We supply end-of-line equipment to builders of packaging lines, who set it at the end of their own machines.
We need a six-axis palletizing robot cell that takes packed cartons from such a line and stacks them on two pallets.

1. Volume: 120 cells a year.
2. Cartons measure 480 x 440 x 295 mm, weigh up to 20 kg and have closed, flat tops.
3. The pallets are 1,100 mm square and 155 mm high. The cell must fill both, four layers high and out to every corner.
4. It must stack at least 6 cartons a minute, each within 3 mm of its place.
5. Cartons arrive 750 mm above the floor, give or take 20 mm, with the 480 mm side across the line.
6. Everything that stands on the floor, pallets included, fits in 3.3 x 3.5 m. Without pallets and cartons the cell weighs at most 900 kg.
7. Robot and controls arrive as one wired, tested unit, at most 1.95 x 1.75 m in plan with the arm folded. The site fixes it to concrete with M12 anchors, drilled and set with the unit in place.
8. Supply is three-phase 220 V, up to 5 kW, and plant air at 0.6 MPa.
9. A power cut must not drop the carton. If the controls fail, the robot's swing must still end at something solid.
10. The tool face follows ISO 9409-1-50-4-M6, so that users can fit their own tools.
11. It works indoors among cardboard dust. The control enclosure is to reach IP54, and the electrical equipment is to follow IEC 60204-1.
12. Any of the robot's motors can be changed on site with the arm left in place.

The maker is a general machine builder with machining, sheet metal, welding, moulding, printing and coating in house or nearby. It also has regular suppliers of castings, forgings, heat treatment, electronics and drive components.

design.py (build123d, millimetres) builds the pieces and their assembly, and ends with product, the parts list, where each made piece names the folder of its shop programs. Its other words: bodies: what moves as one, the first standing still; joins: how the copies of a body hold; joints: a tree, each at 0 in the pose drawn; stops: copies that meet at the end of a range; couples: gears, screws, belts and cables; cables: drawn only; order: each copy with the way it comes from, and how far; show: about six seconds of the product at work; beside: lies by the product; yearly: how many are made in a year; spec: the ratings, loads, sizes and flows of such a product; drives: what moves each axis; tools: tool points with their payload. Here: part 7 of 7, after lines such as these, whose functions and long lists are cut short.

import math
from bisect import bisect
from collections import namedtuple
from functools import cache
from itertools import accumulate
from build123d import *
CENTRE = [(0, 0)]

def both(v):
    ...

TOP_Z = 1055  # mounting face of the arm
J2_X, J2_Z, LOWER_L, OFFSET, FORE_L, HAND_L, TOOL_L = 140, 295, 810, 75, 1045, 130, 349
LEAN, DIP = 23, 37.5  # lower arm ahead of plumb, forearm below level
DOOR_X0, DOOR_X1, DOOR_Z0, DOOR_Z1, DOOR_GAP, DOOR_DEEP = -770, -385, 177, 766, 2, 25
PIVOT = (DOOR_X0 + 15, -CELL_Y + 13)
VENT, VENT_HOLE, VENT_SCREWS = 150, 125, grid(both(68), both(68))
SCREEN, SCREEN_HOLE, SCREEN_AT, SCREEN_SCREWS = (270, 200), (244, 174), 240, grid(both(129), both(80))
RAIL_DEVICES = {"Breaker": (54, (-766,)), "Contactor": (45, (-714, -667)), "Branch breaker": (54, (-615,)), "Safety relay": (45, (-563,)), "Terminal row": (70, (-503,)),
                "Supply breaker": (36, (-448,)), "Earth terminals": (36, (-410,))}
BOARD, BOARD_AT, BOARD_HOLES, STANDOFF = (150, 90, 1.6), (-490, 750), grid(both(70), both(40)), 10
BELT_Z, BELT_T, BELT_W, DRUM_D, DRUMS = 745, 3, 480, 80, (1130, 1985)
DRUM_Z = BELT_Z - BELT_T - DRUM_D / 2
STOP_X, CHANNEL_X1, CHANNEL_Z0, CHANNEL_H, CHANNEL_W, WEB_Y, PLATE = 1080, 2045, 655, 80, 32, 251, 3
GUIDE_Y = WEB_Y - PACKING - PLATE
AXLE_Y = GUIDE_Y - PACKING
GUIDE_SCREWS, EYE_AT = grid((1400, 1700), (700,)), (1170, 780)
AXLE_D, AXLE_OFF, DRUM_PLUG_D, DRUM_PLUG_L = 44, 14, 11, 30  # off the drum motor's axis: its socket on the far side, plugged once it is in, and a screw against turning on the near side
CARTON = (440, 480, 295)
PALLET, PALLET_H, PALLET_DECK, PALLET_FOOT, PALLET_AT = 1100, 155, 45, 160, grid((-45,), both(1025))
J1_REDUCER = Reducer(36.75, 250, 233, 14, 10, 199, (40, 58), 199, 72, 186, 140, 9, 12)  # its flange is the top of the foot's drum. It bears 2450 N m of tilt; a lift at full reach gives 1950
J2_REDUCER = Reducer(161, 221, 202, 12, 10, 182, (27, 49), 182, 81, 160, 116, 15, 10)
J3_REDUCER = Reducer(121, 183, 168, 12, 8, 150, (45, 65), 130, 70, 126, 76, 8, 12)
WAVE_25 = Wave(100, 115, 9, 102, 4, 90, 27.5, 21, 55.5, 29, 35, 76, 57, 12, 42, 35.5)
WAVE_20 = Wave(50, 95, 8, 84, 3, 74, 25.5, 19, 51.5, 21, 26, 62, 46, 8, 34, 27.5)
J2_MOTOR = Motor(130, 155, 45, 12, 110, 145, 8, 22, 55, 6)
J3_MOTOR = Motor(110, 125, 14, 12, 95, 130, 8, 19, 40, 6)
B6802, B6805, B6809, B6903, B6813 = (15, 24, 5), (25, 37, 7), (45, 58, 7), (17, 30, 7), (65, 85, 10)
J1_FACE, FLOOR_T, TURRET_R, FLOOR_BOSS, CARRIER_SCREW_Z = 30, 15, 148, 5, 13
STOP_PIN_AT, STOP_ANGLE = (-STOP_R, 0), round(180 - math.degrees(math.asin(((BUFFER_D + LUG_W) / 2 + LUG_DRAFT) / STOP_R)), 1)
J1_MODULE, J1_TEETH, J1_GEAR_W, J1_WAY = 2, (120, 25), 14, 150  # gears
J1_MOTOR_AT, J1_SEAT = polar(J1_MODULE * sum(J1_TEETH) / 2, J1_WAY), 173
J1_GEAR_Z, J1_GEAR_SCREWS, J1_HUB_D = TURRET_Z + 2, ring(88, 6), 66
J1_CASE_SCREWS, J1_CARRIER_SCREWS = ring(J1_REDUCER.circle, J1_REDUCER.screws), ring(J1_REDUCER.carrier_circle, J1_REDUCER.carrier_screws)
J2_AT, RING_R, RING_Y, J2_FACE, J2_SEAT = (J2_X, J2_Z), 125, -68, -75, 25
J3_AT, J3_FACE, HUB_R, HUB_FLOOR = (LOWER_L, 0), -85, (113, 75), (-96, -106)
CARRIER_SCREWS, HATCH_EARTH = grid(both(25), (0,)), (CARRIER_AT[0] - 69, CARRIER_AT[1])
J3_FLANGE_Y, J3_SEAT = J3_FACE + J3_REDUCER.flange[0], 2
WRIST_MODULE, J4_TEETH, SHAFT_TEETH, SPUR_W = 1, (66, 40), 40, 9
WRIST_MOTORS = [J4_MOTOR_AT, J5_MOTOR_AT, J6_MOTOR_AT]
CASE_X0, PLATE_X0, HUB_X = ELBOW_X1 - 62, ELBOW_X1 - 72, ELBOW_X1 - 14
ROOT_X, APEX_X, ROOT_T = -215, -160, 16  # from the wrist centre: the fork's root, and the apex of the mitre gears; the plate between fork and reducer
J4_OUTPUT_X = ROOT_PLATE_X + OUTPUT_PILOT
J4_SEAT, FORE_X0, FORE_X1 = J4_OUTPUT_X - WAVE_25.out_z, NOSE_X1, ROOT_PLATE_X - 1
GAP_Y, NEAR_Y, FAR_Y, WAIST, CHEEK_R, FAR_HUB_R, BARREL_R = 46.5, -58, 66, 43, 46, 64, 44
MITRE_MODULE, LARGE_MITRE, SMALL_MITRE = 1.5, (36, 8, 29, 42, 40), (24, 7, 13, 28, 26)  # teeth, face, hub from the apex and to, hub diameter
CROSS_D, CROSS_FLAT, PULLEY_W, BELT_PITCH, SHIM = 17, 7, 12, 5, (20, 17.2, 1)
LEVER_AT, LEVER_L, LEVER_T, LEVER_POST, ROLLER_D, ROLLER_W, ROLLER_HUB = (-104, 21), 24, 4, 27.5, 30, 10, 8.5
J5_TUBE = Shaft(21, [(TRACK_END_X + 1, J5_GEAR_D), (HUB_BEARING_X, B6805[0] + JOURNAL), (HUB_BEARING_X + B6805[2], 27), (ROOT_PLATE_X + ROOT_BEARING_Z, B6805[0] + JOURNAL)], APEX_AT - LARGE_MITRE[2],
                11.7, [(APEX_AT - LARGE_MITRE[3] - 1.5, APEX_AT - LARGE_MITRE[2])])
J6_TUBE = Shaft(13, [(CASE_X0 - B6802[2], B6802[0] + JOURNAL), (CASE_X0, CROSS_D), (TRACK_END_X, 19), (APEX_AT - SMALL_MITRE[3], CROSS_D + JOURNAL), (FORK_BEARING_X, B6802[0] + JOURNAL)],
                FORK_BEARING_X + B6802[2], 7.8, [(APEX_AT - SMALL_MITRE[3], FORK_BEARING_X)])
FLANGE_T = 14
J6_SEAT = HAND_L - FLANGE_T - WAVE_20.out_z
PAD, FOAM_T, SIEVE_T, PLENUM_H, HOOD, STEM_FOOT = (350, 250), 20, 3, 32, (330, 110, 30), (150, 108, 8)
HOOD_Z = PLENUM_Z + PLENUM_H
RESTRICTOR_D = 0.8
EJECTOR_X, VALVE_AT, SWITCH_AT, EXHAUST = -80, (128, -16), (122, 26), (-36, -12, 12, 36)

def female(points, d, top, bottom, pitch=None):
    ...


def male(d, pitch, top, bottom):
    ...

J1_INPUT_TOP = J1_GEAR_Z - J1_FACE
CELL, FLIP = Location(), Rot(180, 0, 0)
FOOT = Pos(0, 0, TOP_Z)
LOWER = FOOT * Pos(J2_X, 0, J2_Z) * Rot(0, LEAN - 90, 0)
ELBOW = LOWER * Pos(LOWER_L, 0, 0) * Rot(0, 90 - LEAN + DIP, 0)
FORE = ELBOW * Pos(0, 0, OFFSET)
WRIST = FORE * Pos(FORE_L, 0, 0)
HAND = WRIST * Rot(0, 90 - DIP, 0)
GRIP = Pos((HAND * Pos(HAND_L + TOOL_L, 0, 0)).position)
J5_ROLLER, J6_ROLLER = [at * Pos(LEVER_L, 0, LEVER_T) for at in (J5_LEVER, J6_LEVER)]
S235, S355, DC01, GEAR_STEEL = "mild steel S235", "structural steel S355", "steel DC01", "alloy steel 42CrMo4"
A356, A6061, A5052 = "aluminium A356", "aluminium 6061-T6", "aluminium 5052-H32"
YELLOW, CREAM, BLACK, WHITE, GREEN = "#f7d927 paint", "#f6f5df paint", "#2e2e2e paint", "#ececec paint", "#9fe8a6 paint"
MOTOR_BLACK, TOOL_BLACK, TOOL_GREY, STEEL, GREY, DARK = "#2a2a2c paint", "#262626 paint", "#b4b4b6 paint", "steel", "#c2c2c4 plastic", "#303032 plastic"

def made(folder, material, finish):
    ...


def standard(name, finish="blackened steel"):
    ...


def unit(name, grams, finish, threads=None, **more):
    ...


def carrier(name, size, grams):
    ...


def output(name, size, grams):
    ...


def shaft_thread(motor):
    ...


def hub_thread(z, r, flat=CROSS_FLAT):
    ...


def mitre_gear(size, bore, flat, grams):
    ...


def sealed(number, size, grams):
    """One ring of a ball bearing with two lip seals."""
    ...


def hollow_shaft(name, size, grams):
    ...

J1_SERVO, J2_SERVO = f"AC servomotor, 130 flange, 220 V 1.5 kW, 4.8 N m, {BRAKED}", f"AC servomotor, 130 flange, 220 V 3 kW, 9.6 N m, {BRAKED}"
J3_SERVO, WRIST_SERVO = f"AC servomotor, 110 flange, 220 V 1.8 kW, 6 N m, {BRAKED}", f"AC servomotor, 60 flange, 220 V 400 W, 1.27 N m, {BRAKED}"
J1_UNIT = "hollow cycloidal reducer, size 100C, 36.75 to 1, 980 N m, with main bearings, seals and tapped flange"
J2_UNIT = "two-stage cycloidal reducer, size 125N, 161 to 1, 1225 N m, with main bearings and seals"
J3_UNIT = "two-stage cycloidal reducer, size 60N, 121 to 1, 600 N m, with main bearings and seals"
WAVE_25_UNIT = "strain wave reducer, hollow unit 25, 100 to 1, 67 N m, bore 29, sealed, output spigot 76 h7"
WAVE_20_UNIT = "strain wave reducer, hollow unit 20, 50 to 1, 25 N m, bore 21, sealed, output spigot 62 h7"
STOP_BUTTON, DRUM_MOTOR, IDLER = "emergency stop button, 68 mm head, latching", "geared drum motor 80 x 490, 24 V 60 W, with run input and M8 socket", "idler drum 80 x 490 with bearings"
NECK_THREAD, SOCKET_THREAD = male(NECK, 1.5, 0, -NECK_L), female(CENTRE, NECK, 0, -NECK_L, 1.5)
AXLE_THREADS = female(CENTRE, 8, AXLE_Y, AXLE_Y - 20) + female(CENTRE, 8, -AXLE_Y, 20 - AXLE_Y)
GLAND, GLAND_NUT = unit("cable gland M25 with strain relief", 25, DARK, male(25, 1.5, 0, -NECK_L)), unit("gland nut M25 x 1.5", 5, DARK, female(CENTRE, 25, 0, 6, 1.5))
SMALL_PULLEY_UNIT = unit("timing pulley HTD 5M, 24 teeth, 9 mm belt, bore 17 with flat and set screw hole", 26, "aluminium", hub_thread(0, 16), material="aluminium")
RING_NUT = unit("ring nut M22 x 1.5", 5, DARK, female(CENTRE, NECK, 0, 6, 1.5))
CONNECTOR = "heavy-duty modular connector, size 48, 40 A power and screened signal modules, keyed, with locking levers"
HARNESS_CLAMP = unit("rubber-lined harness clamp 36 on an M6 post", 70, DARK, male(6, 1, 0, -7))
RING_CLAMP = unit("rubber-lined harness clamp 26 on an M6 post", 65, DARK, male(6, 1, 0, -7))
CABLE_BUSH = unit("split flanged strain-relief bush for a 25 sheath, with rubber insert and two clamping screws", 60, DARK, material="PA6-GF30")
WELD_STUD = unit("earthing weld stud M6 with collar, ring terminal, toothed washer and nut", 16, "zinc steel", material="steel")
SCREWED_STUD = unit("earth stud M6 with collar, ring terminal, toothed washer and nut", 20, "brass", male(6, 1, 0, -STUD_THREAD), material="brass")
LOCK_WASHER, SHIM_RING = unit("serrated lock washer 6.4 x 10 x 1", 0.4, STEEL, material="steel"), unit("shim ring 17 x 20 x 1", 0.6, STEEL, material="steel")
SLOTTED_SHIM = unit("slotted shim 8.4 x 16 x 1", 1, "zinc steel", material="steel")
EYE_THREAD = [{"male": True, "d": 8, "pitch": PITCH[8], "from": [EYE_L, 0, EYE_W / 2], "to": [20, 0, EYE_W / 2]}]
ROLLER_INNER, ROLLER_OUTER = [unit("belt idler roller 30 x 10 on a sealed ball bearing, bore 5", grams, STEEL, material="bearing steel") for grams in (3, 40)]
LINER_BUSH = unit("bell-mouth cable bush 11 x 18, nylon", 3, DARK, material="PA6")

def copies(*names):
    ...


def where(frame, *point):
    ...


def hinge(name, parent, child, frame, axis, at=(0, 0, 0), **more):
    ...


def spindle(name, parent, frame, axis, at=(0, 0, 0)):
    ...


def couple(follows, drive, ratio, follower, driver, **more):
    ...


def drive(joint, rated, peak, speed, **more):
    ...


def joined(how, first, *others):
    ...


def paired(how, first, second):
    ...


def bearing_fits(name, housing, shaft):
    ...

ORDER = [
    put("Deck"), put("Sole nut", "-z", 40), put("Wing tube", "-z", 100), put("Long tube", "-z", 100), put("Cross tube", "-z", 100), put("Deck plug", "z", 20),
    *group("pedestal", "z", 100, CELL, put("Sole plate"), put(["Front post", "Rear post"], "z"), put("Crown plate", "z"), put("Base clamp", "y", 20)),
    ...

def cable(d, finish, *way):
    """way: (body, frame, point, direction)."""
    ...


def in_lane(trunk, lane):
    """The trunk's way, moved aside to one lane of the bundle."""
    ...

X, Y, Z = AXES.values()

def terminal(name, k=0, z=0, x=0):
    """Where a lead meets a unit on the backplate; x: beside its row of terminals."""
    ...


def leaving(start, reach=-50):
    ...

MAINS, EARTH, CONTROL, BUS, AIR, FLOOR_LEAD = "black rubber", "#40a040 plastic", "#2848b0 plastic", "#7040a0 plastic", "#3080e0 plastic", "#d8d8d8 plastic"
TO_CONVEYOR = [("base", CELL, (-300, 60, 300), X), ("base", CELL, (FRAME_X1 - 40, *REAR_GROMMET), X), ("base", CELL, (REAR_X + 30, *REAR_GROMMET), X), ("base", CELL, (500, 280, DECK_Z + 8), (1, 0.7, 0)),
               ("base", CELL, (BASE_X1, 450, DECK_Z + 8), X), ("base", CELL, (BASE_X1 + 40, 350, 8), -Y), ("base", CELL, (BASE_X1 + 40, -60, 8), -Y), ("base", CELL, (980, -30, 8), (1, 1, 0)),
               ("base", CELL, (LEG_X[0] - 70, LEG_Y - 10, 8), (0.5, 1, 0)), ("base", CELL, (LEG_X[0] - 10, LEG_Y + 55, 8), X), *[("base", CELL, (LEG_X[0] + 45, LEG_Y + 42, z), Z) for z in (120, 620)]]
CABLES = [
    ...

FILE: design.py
    cable(4, FLOOR_LEAD, *leaving(terminal("Controller", 0, 0), -10), ("base", CELL, (-560, -80, 640), (1, 0, -0.6)), *in_lane(TO_CONVEYOR, (3.2, 0)), ("base", CELL, (EYE_AT[0], GUIDE_Y + PLATE + 55, EYE_AT[1]), -Y)),
]


def plumb(reach, height, swing, twist=0):
    """The joints' values that hold the pad level at this reach and height."""
    across_, up = reach - J2_X, height + HAND_L + TOOL_L - TOP_Z - J2_Z
    span, forearm = math.hypot(across_, up), math.hypot(FORE_L, OFFSET)
    rise = math.atan2(up, across_) + math.acos((LOWER_L**2 + span**2 - forearm**2) / (2 * LOWER_L * span))
    dip = math.degrees(math.atan2(LOWER_L * math.sin(rise) - up, across_ - LOWER_L * math.cos(rise)) + math.atan2(OFFSET, FORE_L))
    j2 = 90 - math.degrees(rise) - LEAN
    return {name: round(v, 2) for name, v in dict(J1=swing, J2=j2, J3=dip - DIP - j2, J4=0, J5=DIP - dip, J6=twist).items()}


PICK, PLACE = (GRIP.position.X, GRIP.position.Z), (1320, PALLET_H + CARTON[2] + 2)
J3_DRAWN = DIP - LEAN  # below square to the lower arm

product = {
    "name": "Six-axis 20 kg carton palletizing cell",
    "yearly": 120,
    "pieces": {  # the arm's screws are class 12.9, set in threadlocker; its plugs, and the faces of turret floor, gear case, fork, strain wave units, cartridges and J5 input pulley, are set in sealant,
        # as are the fixed seams of cabinet and pedestal. Gear case, fork and tilting body each hold a bath of semi-fluid grease (NLGI 00) between lip seals, O-rings and sealed bearings, changed through their two plugs.
        # The A356 castings are heat treated to T6, and the M4 screws whose threads lie in them are tightened to 3 N m
        "Deck": made("deck", S235, BLACK),
        "Long tube": made("long_tube", S235, BLACK),
        "Cross tube": made("cross_tube", S235, BLACK),
        "Wing tube": made("wing_tube", S235, BLACK),
        "Deck plug": unit("push-in hole plug 30, black TPE", 6, "#2e2e2e plastic", material="TPE"),
        "Sole plate": made("sole_plate", S235, CREAM),
        "Front post": made("front_post", S235, CREAM),
        "Rear post": made("rear_post", S235, CREAM),
        "Crown plate": made("crown_plate", S235, CREAM),
        "Sole bolt": standard("ISO4762 M16x50"),
        "Sole nut": unit("weld nut DIN 929 M16", 29, STEEL, female(CENTRE, 16, 0, 13), material="steel"),
        "Near panel": made("near_panel", DC01, CREAM),
        "Far panel": made("far_panel", DC01, CREAM),
        "Rear panel": made("rear_panel", DC01, CREAM),
        "Near panel screw": standard("ISO7380 M8x10"),
        "Far panel screw": standard("ISO7380 M8x10"),
        "Rear panel screw": standard("ISO7380 M8x10"),
        "Mains gland": GLAND,
        "Conveyor gland": GLAND,
        "Mains gland nut": GLAND_NUT,
        "Conveyor gland nut": GLAND_NUT,
        "Air inlet": unit("bulkhead air coupling M22", 60, "brass", NECK_THREAD),
        "Filter regulator": unit("air filter-regulator with pressure switch, 0.55 MPa", 350, GREY, SOCKET_THREAD),
        "Base clamp": HARNESS_CLAMP,
        "Harness socket": unit(CONNECTOR, 900, "#8a8e92 paint"),
        "Harness plug": unit(CONNECTOR, 900, "#8a8e92 paint"),
        "Socket screw": standard("ISO4762 M5x12"),
        "Braking resistor": unit("braking resistor 30 ohm 300 W with thermostat", 650, "aluminium"),
        "Resistor screw": standard("ISO4762 M5x12"),
        "Earth bar": unit("earth bar 20 x 6 on brass feet, ten M5 earth terminals with ring lugs and toothed washers", 310, "brass", material="brass"),
        "Earth bar screw": standard("ISO4762 M6x25", "zinc steel"),
        "Near panel earth": WELD_STUD,
        "Far panel earth": WELD_STUD,
        "Rear panel earth": WELD_STUD,
        "Shell earth": WELD_STUD,
        "Door earth": WELD_STUD,
        "Cabinet front": made("cabinet_front", DC01, CREAM),
        "Near side": made("near_side", DC01, CREAM),
        "Far side": made("far_side", DC01, CREAM),
        "Door rebate": made("door_rebate", DC01, CREAM),
        "Door gasket": unit("self-adhesive hollow D profile 9 x 6, EPDM sponge, 25 N a metre, ends bonded", 30, "black rubber", material="foam"),
        "Door tab": made("door_tab", S235, CREAM),
        "Door": made("door", DC01, CREAM),
        "Door pan": made("door_pan", DC01, CREAM),
        "Door washer": unit("nylon thrust washer 6.4 x 12 x 2", 1, "white plastic", material="PA6"),
        "Lower pivot": standard("ISO4762 M6x16"),
        "Upper pivot": standard("ISO4762 M6x16"),
        "Door switch": unit("door safety switch, 24 V, two channels, with a 40 N holding magnet", 60, DARK),
        "Switch screw": standard("ISO4762 M6x16"),
        "Near seam screw": standard("ISO7380 M8x10"),
        "Far seam screw": standard("ISO7380 M8x10"),
        "Cabinet screw": standard("ISO7380 M8x10"),
        "Touchscreen": unit("10 inch touchscreen panel, 24 V 8 W, with brass inserts", 1100, GREY, female(SCREEN_SCREWS, 4, 0, 6.5)),
        "Screen screw": standard("ISO4762 M4x8"),
        "Red lamp": unit("dome signal lamp, red LED, 24 V 2 W", 70, "#e01820 plastic", NECK_THREAD),
        "Green lamp": unit("dome signal lamp, green LED, 24 V 2 W", 70, "#2cc820 plastic", NECK_THREAD),
        "Lamp nut": RING_NUT,
        "Stop collar": unit(STOP_BUTTON, 70, "#f0e020 plastic", NECK_THREAD),
        "Stop head": unit(STOP_BUTTON, 40, "#c81418 plastic"),
        "Stop contacts": unit("contact block, 2 NC, 24 V 6 A", 50, DARK, SOCKET_THREAD),
        "Main switch handle": unit("lockable handle for a main switch", 60, "#c81418 plastic", NECK_THREAD),
        "Main switch": unit("rotary main switch, 3 poles, 400 V 32 A", 180, DARK, SOCKET_THREAD),
        "Gate socket": unit("panel socket M22, 8 poles, for the fence's gate switch and outside stop", 45, STEEL, NECK_THREAD),
        "Pendant socket": unit("panel socket M22, 17 poles, for a teach pendant with stop and enabling switch", 45, STEEL, NECK_THREAD),
        "Socket nut": RING_NUT,
        "Mode key": unit("key selector head 22 mm, automatic and teach", 50, STEEL, NECK_THREAD),
        "Release button": unit("guarded push button head 22 mm, momentary", 25, DARK, NECK_THREAD),
        "Service contacts": unit("contact block, 2 NO, 24 V 6 A", 50, DARK, SOCKET_THREAD),
        "Exit filter": unit("exit filter 150 x 150, IP54", 180, GREY, female(VENT_SCREWS, 4, 0, 10)),
        "Exit filter screw": standard("ISO4762 M4x10"),
        "Filter fan": unit("filter fan 150 x 150, 24 V 6 W, IP54", 520, GREY, female(VENT_SCREWS, 4, 0, 10)),
        "Filter fan screw": standard("ISO4762 M4x10"),
        "Backplate": made("backplate", S235, "zinc steel"),
        "Backplate foot screw": standard("ISO7380 M8x16"),
        "Backplate post screw": standard("ISO7380 M8x16"),
        "Mains filter": unit("three-phase mains filter, 250 V 30 A", 1300, STEEL),
        "Power supply": unit("enclosed power supply, 220 V to 24 V 14.6 A", 800, STEEL),
        "Battery box": unit("encoder battery box, 3.6 V, with fuse", 160, DARK),
        "Large drive": unit("AC servo drive 3 kW, 220 V, 17 A, 51 A peak, 24 V control supply, safe torque off", 2600, DARK),
        "Small drive": unit("AC servo drive 400 W, 220 V, 2.8 A, 9 A peak, 24 V control supply, safe torque off", 1000, DARK),
        "Controller": unit("six-axis motion controller with 32 inputs and outputs, 24 V 20 W", 1200, GREY),
        "Device screw": standard("ISO4762 M5x8"),
        "Rail": unit("top-hat rail 35 x 7.5", 120, "zinc steel", material="steel"),
        "Rail screw": standard("ISO4762 M5x6"),
        "Breaker": unit("circuit breaker, 3 poles, C25, with rail clip", 330, "white plastic"),
        "Contactor": unit("contactor, 3 poles, 32 A, 24 V coil, with rail clip", 380, GREY),
        "Branch breaker": unit("circuit breaker, 3 poles, C10, with rail clip", 330, "white plastic"),
        "Safety relay": unit("configurable safety relay, 24 V, 20 inputs, delayed outputs, manual reset, with rail clip", 260, "#f0e020 plastic"),
        "Terminal row": unit("row of fuse terminals, 24 V, 1 to 6 A, with rail clip", 200, GREY),
        "Supply breaker": unit("circuit breaker, 2 poles, C6, with rail clip", 220, "white plastic"),
        "Earth terminals": unit("row of earth terminals, 6 mm2, with rail clip", 140, "#40a040 plastic"),
        "Board standoff": unit("brass standoff M3 x 10, male and female", 2, "brass", male(3, 0.5, 0, -6) + female(CENTRE, 3, STANDOFF, STANDOFF - 6)),
        "Brake board": made("brake_board", "FR4", "green"),
        "Board screw": standard("ISO4762 M3x6"),
        "Near channel": made("near_channel", S235, WHITE),
        "Far channel": made("far_channel", S235, WHITE),
        "Leg": made("leg", S235, WHITE),
        "Leg cap": made("leg_cap", S235, WHITE),
        "Leg shoe": made("leg_shoe", S235, WHITE),
        "Long brace": made("long_brace", S235, WHITE),
        "Cross brace": made("cross_brace", S235, WHITE),
        "Levelling foot": unit("levelling foot M16 x 100, base 90", 300, DARK, male(16, 2, 130, 42)),
        "Foot lock nut": {"bought": "ISO4035 M16"},
        "Take-up plate": made("take_up_plate", S235, WHITE),
        "Eye bolt": unit("eye bolt DIN 444 M8 x 80", 42, "zinc steel", EYE_THREAD, material="steel"),
        "Take-up nut": {"bought": "ISO4032 M8"},
        "Idler screw": standard("ISO7380 M8x30", "zinc steel"),
        "Axle stop screw": standard("ISO4762 M5x16", "zinc steel"),
        "Near guide": made("near_guide", S235, GREEN),
        "Far guide": made("far_guide", S235, GREEN),
        "Slider bed": made("slider_bed", DC01, GREEN),
        "End stop": made("end_stop", S235, GREEN),
        "Guide shim": SLOTTED_SHIM,
        "Axle shim": SLOTTED_SHIM,
        "Stop shim": unit("slotted shim 5.3 x 10 x 1", 0.4, "zinc steel", material="steel"),
        "Near guide screw": standard("ISO7380 M8x20", "zinc steel"),
        "Far guide screw": standard("ISO7380 M8x20", "zinc steel"),
        "Near guide nut": {"bought": "ISO4032 M8"},
        "Far guide nut": {"bought": "ISO4032 M8"},
        "Drum motor axle": unit(DRUM_MOTOR, 4200, STEEL, AXLE_THREADS + female([(AXLE_OFF, 0)], 5, -AXLE_Y, 10 - AXLE_Y) + female([(AXLE_OFF, 0)], 8, AXLE_Y, AXLE_Y - 10, 1)),
        "Drum motor shell": unit(DRUM_MOTOR, 3000, STEEL),
        "Drum plug": unit("moulded cable plug M8 x 1, 4 poles, with strain relief", 8, DARK, male(8, 1, 0, -9)),
        "Idler axle": unit(IDLER, 1300, STEEL, AXLE_THREADS),
        "Idler shell": unit(IDLER, 3000, STEEL),
        "Conveyor belt": unit("conveyor belt 480 x 3, spliced in place", 3300, "black rubber", material="rubber"),
        "Sensor lens": unit("lens ring M22 for a photoelectric switch", 10, DARK, NECK_THREAD),
        "Carton sensor": unit("diffuse photoelectric switch, 24 V", 60, DARK, SOCKET_THREAD),
        "Pallet": unit("plastic pallet 1100 x 1100, nine feet", 14000, "#1f7fe6 plastic", material="HDPE", prop=True),
        "Carton": unit("packed carton 440 x 480 x 295", 14000, "#f3c47e paint", material="card", prop=True),
        "Foot": made("foot", "ductile iron", YELLOW),
        "Foot bolt": standard("ISO4762 M16x45"),
        "Foot dowel": standard("ISO2338 12x40"),
        "Foot drain plug": standard("ISO4026 M10x10"),
        "Cable sleeve": made("cable_sleeve", "steel C45", STEEL),
        "Sleeve bush": unit("slit bell-mouth cable bush 42 x 46 with a sealing lip for a 35 sheath, polyurethane", 9, DARK, material="TPU"),
        "J1 reducer carrier": carrier(J1_UNIT, J1_REDUCER, 11300),
        "J1 reducer case": unit(J1_UNIT, 6400, YELLOW, female(J1_CASE_SCREWS, J1_REDUCER.screw, *J1_REDUCER.flange[::-1])),
        "J1 reducer input": unit(J1_UNIT, 1800, STEEL, female(J1_GEAR_SCREWS, 6, J1_INPUT_TOP, J1_INPUT_TOP - 12)),
        "J1 carrier O-ring": {"bought": "ORING 110x2.5", "material": "rubber NBR"},
        "J1 case O-ring": {"bought": "ORING 199x2.5", "material": "rubber NBR"},
        "J1 carrier screw": standard("ISO4762 M12x30"),
        "J1 case screw": standard("ISO4762 M10x25"),
        "Turret floor": made("turret_floor", S355, YELLOW),
        "Floor screw": standard("ISO4762 M8x16"),
        "Floor dowel": standard("ISO2338 8x24"),
        "J1 stop pin": made("stop_pin", GEAR_STEEL, "blackened steel"),
        "Stop buffer": unit("polyurethane buffer sleeve 24 x 30 x 22, 95 Shore A", 7, "#f7d927 plastic", material="TPU"),
        "Stop pin screw": standard("ISO4762 M8x65"),
        "Centre gear": made("centre_gear", GEAR_STEEL, STEEL),
        "Centre gear screw": standard("ISO4762 M6x16"),
        "Turret": made("turret", "ductile iron", YELLOW),
        "Sleeve seal": unit("shaft seal 55 x 72 x 8, NBR", 22, "black rubber", material="rubber NBR"),
        "Turret clamp": HARNESS_CLAMP,
        "Ring clamp": RING_CLAMP,

        "Turret earth": SCREWED_STUD,
        "J1 fill plug": standard("ISO4026 M8x10"),
        "Drain plug": standard("ISO4026 M8x10"),
        "J1 motor": unit(J1_SERVO, 7500, MOTOR_BLACK),
        "J1 motor rotor": unit(J1_SERVO, 2300, STEEL),
        "J1 motor screw": standard("ISO4762 M8x25"),
        "J1 O-ring": {"bought": "ORING 110x2.5", "material": "rubber NBR"},
        "J1 pinion": made("j1_pinion", GEAR_STEEL, STEEL),
        "J1 set screw": standard("ISO4026 M4x8"),
        "J2 reducer case": unit(J2_UNIT, 6200, STEEL),
        "J2 reducer carrier": carrier(J2_UNIT, J2_REDUCER, 7700),
        "J2 reducer input": unit(J2_UNIT, 500, STEEL),
        "J2 case screw": standard("ISO4762 M10x40"),
        "J2 carrier screw": standard("ISO4762 M10x35"),
        "J2 case O-ring": {"bought": "ORING 182x2.5", "material": "rubber NBR"},
        "J2 carrier O-ring": {"bought": "ORING 70x2.5", "material": "rubber NBR"},
        "J2 vent plug": standard("ISO4026 M8x10"),
        "J2 motor": unit(J2_SERVO, 9500, MOTOR_BLACK),
        "J2 motor rotor": unit(J2_SERVO, 2800, STEEL, shaft_thread(J2_MOTOR)),
        "J2 lock washer": LOCK_WASHER,
        "J2 draw screw": standard("ISO4762 M6x45"),
        "J2 motor screw": standard("ISO4762 M8x20"),
        "J2 O-ring": {"bought": "ORING 110x2.5", "material": "rubber NBR"},
        "Lower arm": made("lower_arm", "ductile iron", YELLOW),
        "Grease plug": standard("ISO4026 M10x10"),
        "Arm bush": CABLE_BUSH,
        "Arm bush screw": standard("ISO4762 M6x20"),
        "Arm earth": SCREWED_STUD,
        "J3 reducer carrier": carrier(J3_UNIT, J3_REDUCER, 4700),
        "J3 reducer case": unit(J3_UNIT, 4000, STEEL),
        "J3 reducer input": unit(J3_UNIT, 400, STEEL),
        "J3 carrier screw": standard("ISO4762 M12x35"),
        "J3 case screw": standard("ISO4762 M8x50"),
        "J3 motor plate": made("j3_motor_plate", "steel C45", YELLOW),
        "J3 carrier O-ring": {"bought": "ORING 45x2.5", "material": "rubber NBR"},
        "J3 case O-ring": {"bought": "ORING 130x2.5", "material": "rubber NBR"},
        "J3 vent plug": standard("ISO4026 M6x8"),
        "Elbow earth": SCREWED_STUD,
        "J3 motor": unit(J3_SERVO, 5200, MOTOR_BLACK),
        "J3 motor rotor": unit(J3_SERVO, 1500, STEEL, shaft_thread(J3_MOTOR)),
        "J3 lock washer": LOCK_WASHER,
        "J3 draw screw": standard("ISO4762 M6x45"),
        "J3 motor screw": standard("ISO4762 M8x20"),
        "J3 O-ring": {"bought": "ORING 95x2.5", "material": "rubber NBR"},
        "Elbow housing": made("elbow_housing", A356, YELLOW),
        "Elbow bush": CABLE_BUSH,
        "Elbow bush screw": standard("ISO4762 M6x25"),
        "Elbow hatch": made("elbow_hatch", A5052, YELLOW),
        "Hatch screw": standard("ISO7380 M4x12"),
        "Plug carrier": unit("connector block of six keyed, latched plugs and sockets, with brass inserts", 70, DARK, female(CARRIER_SCREWS, 4, 0, 9)),
        "Plug carrier screw": standard("ISO7380 M4x10"),
        "Hatch earth": unit("earthing weld stud M6 in AlMg3 with collar, ring terminal, toothed washer and nut", 8, "aluminium", material=A5052),
        "Gear case": made("gear_case", A356, YELLOW),
        "Gear case screw": standard("ISO4762 M6x25"),
        "Gear case dowel": standard("ISO2338 6x20"),
        "Gear case plug": standard("ISO4026 M6x8"),
        "Motor plate": made("motor_plate", A6061, "aluminium"),
        "Motor plate screw": standard("ISO4762 M5x20"),
        "Motor plate dowel": standard("ISO2338 6x16"),
        "J4 motor": unit(WRIST_SERVO, 1400, MOTOR_BLACK),
        "J5 motor": unit(WRIST_SERVO, 1400, MOTOR_BLACK),
        "J6 motor": unit(WRIST_SERVO, 1400, MOTOR_BLACK),
        "J4 motor rotor": unit(WRIST_SERVO, 400, STEEL),
        "J5 motor rotor": unit(WRIST_SERVO, 400, STEEL),
        "J6 motor rotor": unit(WRIST_SERVO, 400, STEEL),
        "Wrist motor screw": standard("ISO4762 M5x16"),
        "Wrist motor O-ring": {"bought": "ORING 45x2.5", "material": "rubber NBR"},
        "J4 pinion": made("j4_pinion", GEAR_STEEL, STEEL),
        "J5 pinion": made("wrist_pinion", GEAR_STEEL, STEEL),
        "J6 pinion": made("wrist_pinion", GEAR_STEEL, STEEL),
        "J4 set screw": standard("ISO4026 M4x6"),
        "J5 set screw": standard("ISO4026 M4x6"),
        "J6 set screw": standard("ISO4026 M4x6"),
        "J4 reducer housing": unit(WAVE_25_UNIT, 1428, STEEL),
        "J4 reducer output": output(WAVE_25_UNIT, WAVE_25, 420),
        "J4 reducer input": hollow_shaft(WAVE_25_UNIT, WAVE_25, 200),
        "J4 housing screw": standard("ISO4762 M4x16"),
        "J4 gear": made("j4_gear", GEAR_STEEL, STEEL),
        "J4 gear screw": standard("ISO4026 M4x6"),
        "J4 shaft": made("j4_shaft", GEAR_STEEL, STEEL),
        "J4 coupling": made("j4_coupling", A6061, "aluminium"),
        "J4 coupling screw": standard("ISO4762 M3x8"),
        "J4 coupling set screw": standard("ISO4026 M4x8"),
        "J4 bearing outer": sealed("6809", B6809, 20),
        "J4 bearing inner": sealed("6809", B6809, 20),
        "Forearm hub": made("forearm_hub", A6061, "aluminium"),
        "J4 output screw": standard("ISO4762 M4x12"),
        "Hub screw": standard("ISO4762 M6x25"),
        "Forearm dowel": standard("ISO2338 5x16"),
        "Forearm": made("forearm", A356, YELLOW),
        "Bearing plate": made("bearing_plate", A6061, YELLOW),
        "Bearing retainer": made("bearing_retainer", DC01, "zinc steel"),
        "Retainer screw": standard("ISO4762 M3x8"),
        "J5 shaft": made("j5_shaft", GEAR_STEEL, STEEL),
        "J6 shaft": made("j6_shaft", GEAR_STEEL, STEEL),
        "J5 gear": made("j5_gear", GEAR_STEEL, STEEL),
        "J6 gear": made("j6_gear", GEAR_STEEL, STEEL),
        "Tube seal": unit("shaft seal 22 x 28 x 4, NBR", 2, "black rubber", material="rubber NBR"),
        "Forearm liner": made("forearm_liner", "stainless steel 304", STEEL),
        "Liner cap": unit("push-on bell-mouth bush for 12 tube, nylon", 1, DARK, material="PA6"),
        "Hub bearing outer": sealed("6805", B6805, 11),
        "Hub bearing inner": sealed("6805", B6805, 11),
        "Root bearing outer": sealed("6805", B6805, 11),
        "Root bearing inner": sealed("6805", B6805, 11),
        "Plate bearing outer": sealed("6802", B6802, 3.5),
        "Plate bearing inner": sealed("6802", B6802, 3.5),
        "Fork bearing outer": sealed("6802", B6802, 3.5),
        "Fork bearing inner": sealed("6802", B6802, 3.5),
        "Mitre spacer": made("mitre_spacer", "steel C45", STEEL),
        "J5 shaft mitre": mitre_gear(LARGE_MITRE, B6805[0], J5_TUBE.flat, 140),
        "J6 shaft mitre": mitre_gear(SMALL_MITRE, CROSS_D, J6_TUBE.flat, 52),
        "J5 shaft set screw": standard("ISO4026 M4x8"),
        "J6 shaft set screw": standard("ISO4026 M4x5"),
        "Wrist fork": made("wrist_fork", A356, YELLOW),
        "Fork screw": standard("ISO4762 M6x25"),
        "Fork plug": standard("ISO4026 M6x8"),
        "Fork bush": LINER_BUSH,
        "Far cartridge": made("far_cartridge", A6061, "aluminium"),
        "Root cartridge": made("near_cartridge", A6061, "aluminium"),
        "Wrist cartridge": made("near_cartridge", A6061, "aluminium"),
        "Far cartridge screw": standard("ISO4762 M4x10"),
        "Near cartridge screw": standard("ISO4762 M4x10"),
        "Far bearing outer": sealed("6903", B6903, 9),
        "Far bearing inner": sealed("6903", B6903, 9),
        "Near bearing outer": sealed("6903", B6903, 9),
        "Near bearing inner": sealed("6903", B6903, 9),
        "Idler bearing outer": sealed("6903", B6903, 9),
        "Idler bearing inner": sealed("6903", B6903, 9),
        "J5 cross shaft": made("far_cross_shaft", GEAR_STEEL, STEEL),
        "J6 cross shaft": made("near_cross_shaft", GEAR_STEEL, STEEL),
        "J6 idler shaft": made("near_cross_shaft", GEAR_STEEL, STEEL),
        "J5 cross mitre": mitre_gear(LARGE_MITRE, CROSS_D, CROSS_FLAT, 170),
        "J6 cross mitre": mitre_gear(SMALL_MITRE, CROSS_D, CROSS_FLAT, 52),
        "J6 idler mitre": mitre_gear(SMALL_MITRE, CROSS_D, CROSS_FLAT, 52),
        "J5 cross pulley": unit("timing pulley HTD 5M, 32 teeth, 9 mm belt, bore 17 with flat and set screw hole", 55, "aluminium", hub_thread(0, 22), material="aluminium"),
        "J5 input pulley": unit("timing pulley HTD 5M, 32 teeth, 9 mm belt, no bore, pilot 29 and six holes", 48, "aluminium", material="aluminium"),
        "J5 pulley screw": standard("ISO4762 M3x10"),
        "J6 cross pulley": SMALL_PULLEY_UNIT,
        "J6 idler pulley": SMALL_PULLEY_UNIT,
        "J5 belt": unit("timing belt HTD 490-5M-9", 15, "black rubber", material="rubber", flexible=True),
        "J6 belt": unit("timing belt HTD 450-5M-9", 14, "black rubber", material="rubber", flexible=True),
        "J5 mitre shim": SHIM_RING,
        "J6 mitre shim": SHIM_RING,
        "Idler mitre shim": SHIM_RING,
        "J5 mitre set screw": standard("ISO4026 M4x8"),
        "J6 mitre set screw": standard("ISO4026 M4x6"),
        "Idler mitre set screw": standard("ISO4026 M4x6"),
        "J5 pulley set screw": standard("ISO4026 M4x8"),
        "J6 pulley set screw": standard("ISO4026 M4x8"),
        "Idler pulley set screw": standard("ISO4026 M4x8"),
        "Lever post": unit("steel spacer 5.3 x 12 x 27.5", 19, STEEL, material="steel"),
        "Tension lever": made("tension_lever", S235, "zinc steel"),
        "J5 lever screw": standard("ISO4762 M5x40"),
        "J6 lever screw": standard("ISO4762 M5x12"),
        "Roller screw": standard("ISO7380 M5x12"),
        "J5 roller inner": ROLLER_INNER,
        "J5 roller outer": ROLLER_OUTER,
        "J6 roller inner": ROLLER_INNER,
        "J6 roller outer": ROLLER_OUTER,
        "J5 reducer housing": unit(WAVE_25_UNIT, 1428, STEEL),
        "J5 reducer output": output(WAVE_25_UNIT, WAVE_25, 420),
        "J5 reducer input": hollow_shaft(WAVE_25_UNIT, WAVE_25, 200),
        "J5 housing screw": standard("ISO4762 M4x16"),
        "Near cover": made("near_cover", "PA12", YELLOW),
        "Far cover": made("far_cover", "PA12", YELLOW),
        "Near cover screw": standard("ISO4762 M4x12"),
        "Far cover screw": standard("ISO4762 M4x12"),
        "Tilting body": made("tilting_body", A356, YELLOW),
        "Trunnion bearing outer": sealed("6813", B6813, 63),
        "Trunnion bearing inner": sealed("6813", B6813, 63),
        "J5 output screw": standard("ISO4762 M4x12"),
        "Hand plug": standard("ISO4026 M6x8"),
        "Hand bush": LINER_BUSH,
        "J6 reducer housing": unit(WAVE_20_UNIT, 950, STEEL),
        "J6 reducer output": output(WAVE_20_UNIT, WAVE_20, 270),
        "J6 reducer input": hollow_shaft(WAVE_20_UNIT, WAVE_20, 130),
        "J6 housing screw": standard("ISO4762 M3x16"),
        "J6 input shaft": made("j6_input_shaft", GEAR_STEEL, STEEL),
        "J6 input screw": standard("ISO4762 M3x8"),
        "J6 input mitre": mitre_gear(SMALL_MITRE, CROSS_D, J6_TUBE.flat, 52),
        "J6 input set screw": standard("ISO4026 M4x5"),
        "Liner seal": unit("shaft seal 12 x 18 x 3, NBR", 1, "black rubber", material="rubber NBR"),
        "Wrist liner": made("wrist_liner", "stainless steel 304", STEEL),
        "Tool flange": made("tool_flange", GEAR_STEEL, "blackened steel"),
        "Flange O-ring": {"bought": "ORING 29x2.5", "material": "rubber NBR"},
        "Flange screw": standard("ISO4762 M4x12"),
        "Tool adapter": made("tool_adapter", A6061, TOOL_BLACK),
        "Adapter screw": standard("ISO4762 M6x16"),
        "Tool dowel": standard("ISO2338 6x20"),
        "Stem collar": made("stem_collar", S235, TOOL_BLACK),
        "Collar screw": standard("ISO7380 M6x16"),
        "Stem": made("stem", S235, TOOL_BLACK),
        "Stem foot": made("stem_foot", S235, TOOL_BLACK),
        "Hood screw": standard("ISO7380 M6x50"),
        "Ejector hood": made("ejector_hood", A6061, TOOL_GREY),
        "Plenum": made("plenum", A6061, TOOL_GREY),
        "Sieve plate": made("sieve_plate", A5052, TOOL_GREY),
        "Sieve screw": standard("ISO7380 M6x12"),
        "Rim seal": unit("closed-cell EPDM sponge cord 3 x 3, ends bonded", 5, "black rubber", material="foam"),
        "Ejector O-ring": {"bought": "ORING 14x2.5", "material": "rubber NBR"},
        "Foam pad": made("foam_pad", "foam", "#a8a8aa plastic"),
        "Ejector": unit("multistage vacuum ejector with check valve, 0.55 MPa, 180 l/min", 110, DARK),
        "Ejector screw": standard("ISO4762 M4x16"),
        "Vacuum fitting": unit("push-in fitting M5 for 4 mm tube, with sealing ring", 4, "brass", male(5, 0.8, 0, -4)),
        "Valve": unit("twin 3/2 solenoid valve, one way normally open and one normally shut, 24 V 2 W", 130, GREY),
        "Valve screw": standard("ISO4762 M4x12"),
        "Vacuum switch": unit("digital vacuum switch, 24 V", 45, GREY, male(16, 2, 0, -8)),
    },
    "bodies": {  # the carton is held by vacuum alone, and is let go on the pallet; the stop button's head and the main switch's handle move inside their units
        "base": copies("Deck"),
        "door": copies("Door earth", "Door", "Door pan", "Filter fan", "Filter fan screw"),
        "drive drum": copies("Drum motor shell"),
        "idler drum": copies("Idler shell"),
        "tool": copies("Carton", "J6 reducer output", "Tool flange", "Flange O-ring", "Wrist liner", "Flange screw", "Tool adapter", "Adapter screw", "Tool dowel", "Stem collar", "Collar screw", "Stem",
            "Stem foot", "Hood screw", "Ejector hood", "Plenum", "Sieve plate", "Sieve screw", "Rim seal", "Ejector O-ring", "Foam pad", "Ejector",
            "Ejector screw", "Vacuum fitting", "Valve", "Valve screw", "Vacuum switch"),
        "turret": copies("J1 reducer case", "J1 case O-ring", "J1 case screw", "Turret floor", "Floor screw", "Floor dowel", "J1 stop pin", "Stop buffer", "Stop pin screw",
            "Turret", "Sleeve seal", "Turret clamp", "Ring clamp", "Turret earth", "J1 fill plug", "Drain plug", "J1 motor", "J1 motor screw", "J1 O-ring", "J2 reducer case", "J2 case screw",
            "J2 case O-ring", "J2 vent plug", "J2 motor", "J2 motor screw", "J2 O-ring"),
        "J1 input": copies("J1 reducer input", "Centre gear", "Centre gear screw"),
        "J1 rotor": copies("J1 motor rotor", "J1 pinion", "J1 set screw"),
        "lower arm": copies("J2 reducer carrier", "J2 carrier screw", "J2 carrier O-ring", "Lower arm", "Grease plug", "Arm bush", "Arm bush screw", "Arm earth",
            "J3 reducer carrier", "J3 carrier screw", "J3 carrier O-ring"),
        "J2 rotor": copies("J2 reducer input", "J2 motor rotor", "J2 lock washer", "J2 draw screw"),
        "elbow": copies("J3 reducer case", "J3 case screw", "J3 motor plate", "J3 case O-ring", "J3 vent plug", "J3 motor", "J3 motor screw", "J3 O-ring", "Elbow housing",
            "Elbow bush", "Elbow hatch", "Hatch earth", "Hatch screw", "Plug carrier", "Plug carrier screw", "Gear case", "Gear case screw", "Gear case dowel", "Motor plate", "Motor plate screw",
            "Motor plate dowel", "J4 motor", "J5 motor", "J6 motor", "Wrist motor screw", "J4 reducer housing", "J4 housing screw", "Forearm liner",
            "Plate bearing outer", "Gear case plug", "Forearm hub", "Hub screw", "Forearm dowel", "Forearm", "J4 bearing outer", "Elbow bush screw", "Elbow earth", "Wrist motor O-ring", "Liner cap"),
        "J3 rotor": copies("J3 reducer input", "J3 motor rotor", "J3 lock washer", "J3 draw screw"),
        "J4 rotor": copies("J4 motor rotor", "J4 pinion", "J4 set screw"),
        "J5 rotor": copies("J5 motor rotor", "J5 pinion", "J5 set screw"),
        "J6 rotor": copies("J6 motor rotor", "J6 pinion", "J6 set screw"),
        "forearm": copies("J4 reducer output", "J4 output screw", "Bearing plate", "Bearing retainer", "Retainer screw", "Root bearing outer", "Fork plug", "Fork bush",
            "Fork bearing outer", "Wrist fork", "Fork screw", "Far cartridge", "Root cartridge", "Wrist cartridge", "Far cartridge screw", "Near cartridge screw",
            "Far bearing outer", "Near bearing outer", "Idler bearing outer", "J5 belt", "J6 belt", "Lever post", "Tension lever", "J5 lever screw",
            "J6 lever screw", "Roller screw", "J5 roller inner", "J6 roller inner", "J5 reducer housing", "J5 housing screw", "Near cover", "Far cover",
            "Near cover screw", "Far cover screw", "Trunnion bearing inner"),
        "J4 input": copies("J4 reducer input", "J4 gear", "J4 gear screw", "J4 shaft", "J4 coupling", "J4 coupling screw", "J4 coupling set screw", "J4 bearing inner", "Hub bearing outer"),
        "J5 shaft": copies("J5 shaft", "J5 gear", "Tube seal", "Hub bearing inner", "Root bearing inner", "Mitre spacer", "J5 shaft mitre", "J5 shaft set screw"),
        "J6 shaft": copies("J6 shaft", "J6 gear", "Plate bearing inner", "Fork bearing inner", "J6 shaft mitre", "J6 shaft set screw"),
        "J5 cross shaft": copies("Far bearing inner", "J5 cross shaft", "J5 cross mitre", "J5 cross pulley", "J5 mitre shim", "J5 mitre set screw", "J5 pulley set screw"),
        "J6 cross shaft": copies("Near bearing inner", "J6 cross shaft", "J6 cross mitre", "J6 cross pulley", "J6 mitre shim", "J6 mitre set screw", "J6 pulley set screw"),
        "J6 idler": copies("Idler bearing inner", "J6 idler shaft", "J6 idler mitre", "J6 idler pulley", "Idler mitre shim", "Idler mitre set screw", "Idler pulley set screw"),
        "J5 input": copies("J5 input pulley", "J5 pulley screw", "J5 reducer input"),
        "J5 roller": copies("J5 roller outer"),
        "J6 roller": copies("J6 roller outer"),
        "hand": copies("J5 reducer output", "Tilting body", "Trunnion bearing outer", "J5 output screw", "J6 reducer housing", "J6 housing screw", "Liner seal", "Hand plug", "Hand bush"),
        "J6 input": copies("J6 reducer input", "J6 input shaft", "J6 input screw", "J6 input mitre", "J6 input set screw"),
    },
    "joins": [
        *joined("weld", "Deck", "Long tube", "Cross tube", "Wing tube", "Sole nut"),
        *joined("weld", "Sole plate", "Front post", "Rear post"), *joined("weld", "Crown plate", "Front post", "Rear post"),
        *joined("weld", "Cabinet front", "Near side", "Far side"), *joined("weld", "Near side", "Door rebate", "Door tab", "Shell earth"),
        *joined("weld", "Elbow hatch", "Hatch earth"), *joined("weld", "Door", "Door pan"), *joined("glue", "Door rebate", "Door gasket"),
        *[join for sheet in ("Door", "Near panel", "Far panel", "Rear panel") for join in joined("weld", sheet, f"{sheet} earth")],
        *paired("weld", "Leg", "Leg shoe"), *paired("weld", "Leg", "Leg cap"),
        *joined("weld", "Near channel", "Leg cap-1", "Leg cap-3", "Take-up plate-1"), *joined("weld", "Far channel", "Leg cap-2", "Leg cap-4", "Take-up plate-2"),
        *joined("weld", "Long brace-1", "Leg-1", "Leg-3"), *joined("weld", "Long brace-2", "Leg-2", "Leg-4"),
        *joined("weld", "Cross brace-1", "Leg-1", "Leg-2"), *joined("weld", "Cross brace-2", "Leg-3", "Leg-4"),
        *joined("weld", "Slider bed", "Near guide", "Far guide"), *joined("weld", "End stop", "Near guide", "Far guide"),
        *joined("weld", "Stem", "Stem collar", "Stem foot"), *joined("glue", "Sieve plate", "Foam pad"), *joined("clamp", "Rail", *RAIL_DEVICES),
        *joined("press", "Foot", "Cable sleeve"), *joined("press", "Cable sleeve", "Sleeve bush"), *joined("press", "Deck", "Deck plug"), *joined("press", "Crown plate", "Foot dowel"), *joined("press", "Turret", "Floor dowel", "Sleeve seal"),
        *joined("press", "Gear case", "Gear case dowel", "Motor plate dowel"), *joined("press", "Tool flange", "Tool dowel"),
        *joined("glue", "Motor plate", "Forearm liner"), *joined("glue", "Tool flange", "Wrist liner"),  # retaining compound
        *joined("press", "J5 shaft", "J5 gear"), *joined("press", "J6 shaft", "J6 gear"), *joined("press", "J5 gear", "Tube seal"), *joined("press", "Forearm liner", "Liner cap"),
        *joined("press", "Forearm", "Forearm hub", "Forearm dowel"), *joined("press", "Wrist fork", "Fork bush"), *joined("press", "Tilting body", "Hand bush", "Liner seal"),
        *bearing_fits("Root bearing", "Bearing plate", "J5 shaft"), *joined("press", "J6 shaft", "Fork bearing inner"), *joined("glue", "Wrist fork", "Fork bearing outer"),  # retaining compound
        *joined("press", "J4 gear", "J4 bearing inner"), *joined("press", "J5 shaft", "Hub bearing inner"), *joined("press", "J6 shaft", "Plate bearing inner"),  # their outer rings slide as the forearm warms
        *bearing_fits("Far bearing", "Far cartridge", "J5 cross shaft"), *bearing_fits("Near bearing", "Root cartridge", "J6 cross shaft"),
        *bearing_fits("Idler bearing", "Wrist cartridge", "J6 idler shaft"),
        *joined("press", "Tilting body", "Trunnion bearing outer"), *joined("glue", "Wrist cartridge", "Trunnion bearing inner"),  # retaining compound
    ],
    "joints": [  # the arm's own ranges; over the pedestal the controller ends J2 at 150 degrees from plumb
        hinge("J1", "base", "turret", FOOT, "z", (0, 0, J1_FACE + 30), range=[-170, 170]),
        hinge("J2", "turret", "lower arm", LOWER, "y", (0, J2_FACE + 30, 0), range=[-90 - LEAN, 170 - LEAN]),
        hinge("J3", "lower arm", "elbow", ELBOW, "y", (0, J3_FACE + 30, 0), range=[-95 - J3_DRAWN, 85 - J3_DRAWN]),
        hinge("J4", "elbow", "forearm", FORE, "x", (J4_OUTPUT_X, 0, 0), range=[-360, 360]),
        hinge("J5", "forearm", "hand", WRIST, "y", range=[-135 - (90 - DIP), 135 - (90 - DIP)]),
        hinge("J6", "hand", "tool", HAND, "x", (HAND_L - FLANGE_T, 0, 0), range=[-360, 360]),
        spindle("J1 input", "turret", FOOT, "z", (0, 0, J1_GEAR_Z)), spindle("J1 rotor", "turret", FOOT, "z", (*J1_MOTOR_AT, J1_SEAT)),
        spindle("J2 rotor", "turret", LOWER, "y", (0, J2_SEAT, 0)), spindle("J3 rotor", "elbow", ELBOW, "y", (0, J3_SEAT, 0)),
        spindle("J4 input", "elbow", FORE, "x", (J4_SEAT, 0, 0)),
        *[spindle(f"{j} rotor", "elbow", FORE, "x", (PLATE_X0, *at)) for j, at in zip(("J4", "J5", "J6"), WRIST_MOTORS)],
        spindle("J5 input", "forearm", WRIST, "y", (0, FAR_Y, 0)), spindle("J5 cross shaft", "forearm", WRIST, "y", (APEX_X, FAR_Y, 0)),
        spindle("J5 shaft", "forearm", FORE, "x", (FORE_L + ROOT_X, 0, 0)),
        spindle("J6 input", "hand", HAND, "x", (J6_SEAT, 0, 0)), spindle("J6 idler", "forearm", WRIST, "y", (0, NEAR_Y, 0)),
        spindle("J6 cross shaft", "forearm", WRIST, "y", (APEX_X, NEAR_Y, 0)), spindle("J6 shaft", "forearm", FORE, "x", (J6_TUBE.end, 0, 0)),
        spindle("J5 roller", "forearm", J5_ROLLER, "z", (0, 0, ROLLER_HUB / 2)), spindle("J6 roller", "forearm", J6_ROLLER, "z", (0, 0, ROLLER_HUB / 2)),
        hinge("conveyor", "base", "drive drum", CELL, "y", (DRUMS[0], 0, DRUM_Z)), spindle("idler drum", "base", CELL, "y", (DRUMS[1], 0, DRUM_Z)),
        hinge("door", "base", "door", CELL, "z", (*PIVOT, DOOR_Z0), range=[-102, 0], holds_by=copies("Door switch", "Door pan")),
    ],
    "stops": [{"joint": "door", "at": 0, "between": copies("Door pan", "Door switch")}, {"joint": "door", "at": -102, "between": copies("Door", "Near side")},
              *[{"joint": "J1", "at": at, "between": copies("Stop buffer", "Foot")} for at in both(STOP_ANGLE)]],
    "couples": [  # the J5 and J6 rotors also turn with J4, the J6 train also with J5, and each roller with its belt; a couple names one drive only
        couple("J1 input", "J1", -J1_REDUCER.ratio, "J1 reducer input", "J1 reducer carrier", unit=True),
        couple("J1 rotor", "J1 input", -J1_TEETH[0] / J1_TEETH[1], "J1 pinion", "Centre gear"),
        couple("J2 rotor", "J2", J2_REDUCER.ratio, "J2 reducer input", "J2 reducer carrier", unit=True),
        couple("J3 rotor", "J3", -J3_REDUCER.ratio, "J3 reducer input", "J3 reducer carrier", unit=True),
        couple("J4 input", "J4", -WAVE_25.ratio, "J4 reducer input", "J4 reducer output", unit=True),
        couple("J4 rotor", "J4 input", -J4_TEETH[0] / J4_TEETH[1], "J4 pinion", "J4 gear"),
        couple("J5 input", "J5", -WAVE_25.ratio, "J5 reducer input", "J5 reducer output", unit=True),
        {"follows": "J5 cross shaft", "drive": "J5 input", "between": copies("J5 cross pulley", "J5 input pulley"), "belt": "J5 belt-1"},
        couple("J5 shaft", "J5 cross shaft", 1, "J5 shaft mitre", "J5 cross mitre"),
        couple("J5 rotor", "J5 shaft", -1, "J5 pinion", "J5 gear"),
        couple("J6 input", "J6", -WAVE_20.ratio, "J6 reducer input", "J6 reducer output", unit=True),
        couple("J6 idler", "J6 input", 1, "J6 idler mitre", "J6 input mitre"),
        {"follows": "J6 cross shaft", "drive": "J6 idler", "between": copies("J6 cross pulley", "J6 idler pulley"), "belt": "J6 belt-1"},
        couple("J6 shaft", "J6 cross shaft", -1, "J6 shaft mitre", "J6 cross mitre"),
        couple("J6 rotor", "J6 shaft", -1, "J6 pinion", "J6 gear"),
        {"follows": "idler drum", "drive": "conveyor", "between": copies("Idler shell", "Drum motor shell"), "belt": "Conveyor belt-1"},
    ],
    "drives": [  # the lesser of what motor and gearing give and what the reducer bears. The pad is carried level: there a 20 kg carton asks of J4 and J5 only what speeds it up
        drive("J1", 670, 2000, 104), drive("J2", 1225, 3060, 104), drive("J3", 580, 1500, 138), drive("J4", 67, 157, 168),
        drive("J5", 67, 157, 270, **{"with": "J4"}), drive("J6", 25, 56, 337, **{"with": "J5"}),  # J6 turns with J4 as well
        {"joint": "conveyor", "by": copies("Drum motor axle", "Drum motor shell"), "rated": 6, "peak": 12, "speed": 430, "brake": False},
    ],
    "tools": [{"on": "Foam pad-1", "at": list(GRIP.position), "payload_kg": 20}],
    "beside": copies("Pallet"),
    "cables": CABLES,
    "order": ORDER,
    "show": [
        {"move": {**plumb(PICK[0], PICK[1] + 300, 0), "conveyor": -360}, "seconds": 1},
        {"move": {**plumb(PLACE[0], PICK[1] + 300, -45), "J4": 12}, "seconds": 0.8},
        {"move": plumb(PLACE[0], PLACE[1] + 400, -81, -81), "seconds": 0.8},
        {"move": plumb(*PLACE, -81, -81), "seconds": 1},
        {"light": True, "seconds": 0.4},
        {"move": plumb(PLACE[0], PICK[1] + 300, -81, -81), "seconds": 1},
        {"move": plumb(PLACE[0], PICK[1] + 300, 100, 100), "seconds": 1.8},
        {"move": plumb(*PLACE, 100, 100), "seconds": 1},
    ],
    "spec": {
        "grams": 800000, "volts": 220, "watts": 5000,
        "flows": [{"of": "air", "bar": 0.5, "in": where(GRIP, 20, 0, FOAM_T - 2), "out": where(GRIP, EJECTOR_X - 32, 0, HOOD_Z + 14), "bore": RESTRICTOR_D}],  # from a cup to the ejector's exhaust, drawn by vacuum
    },
}
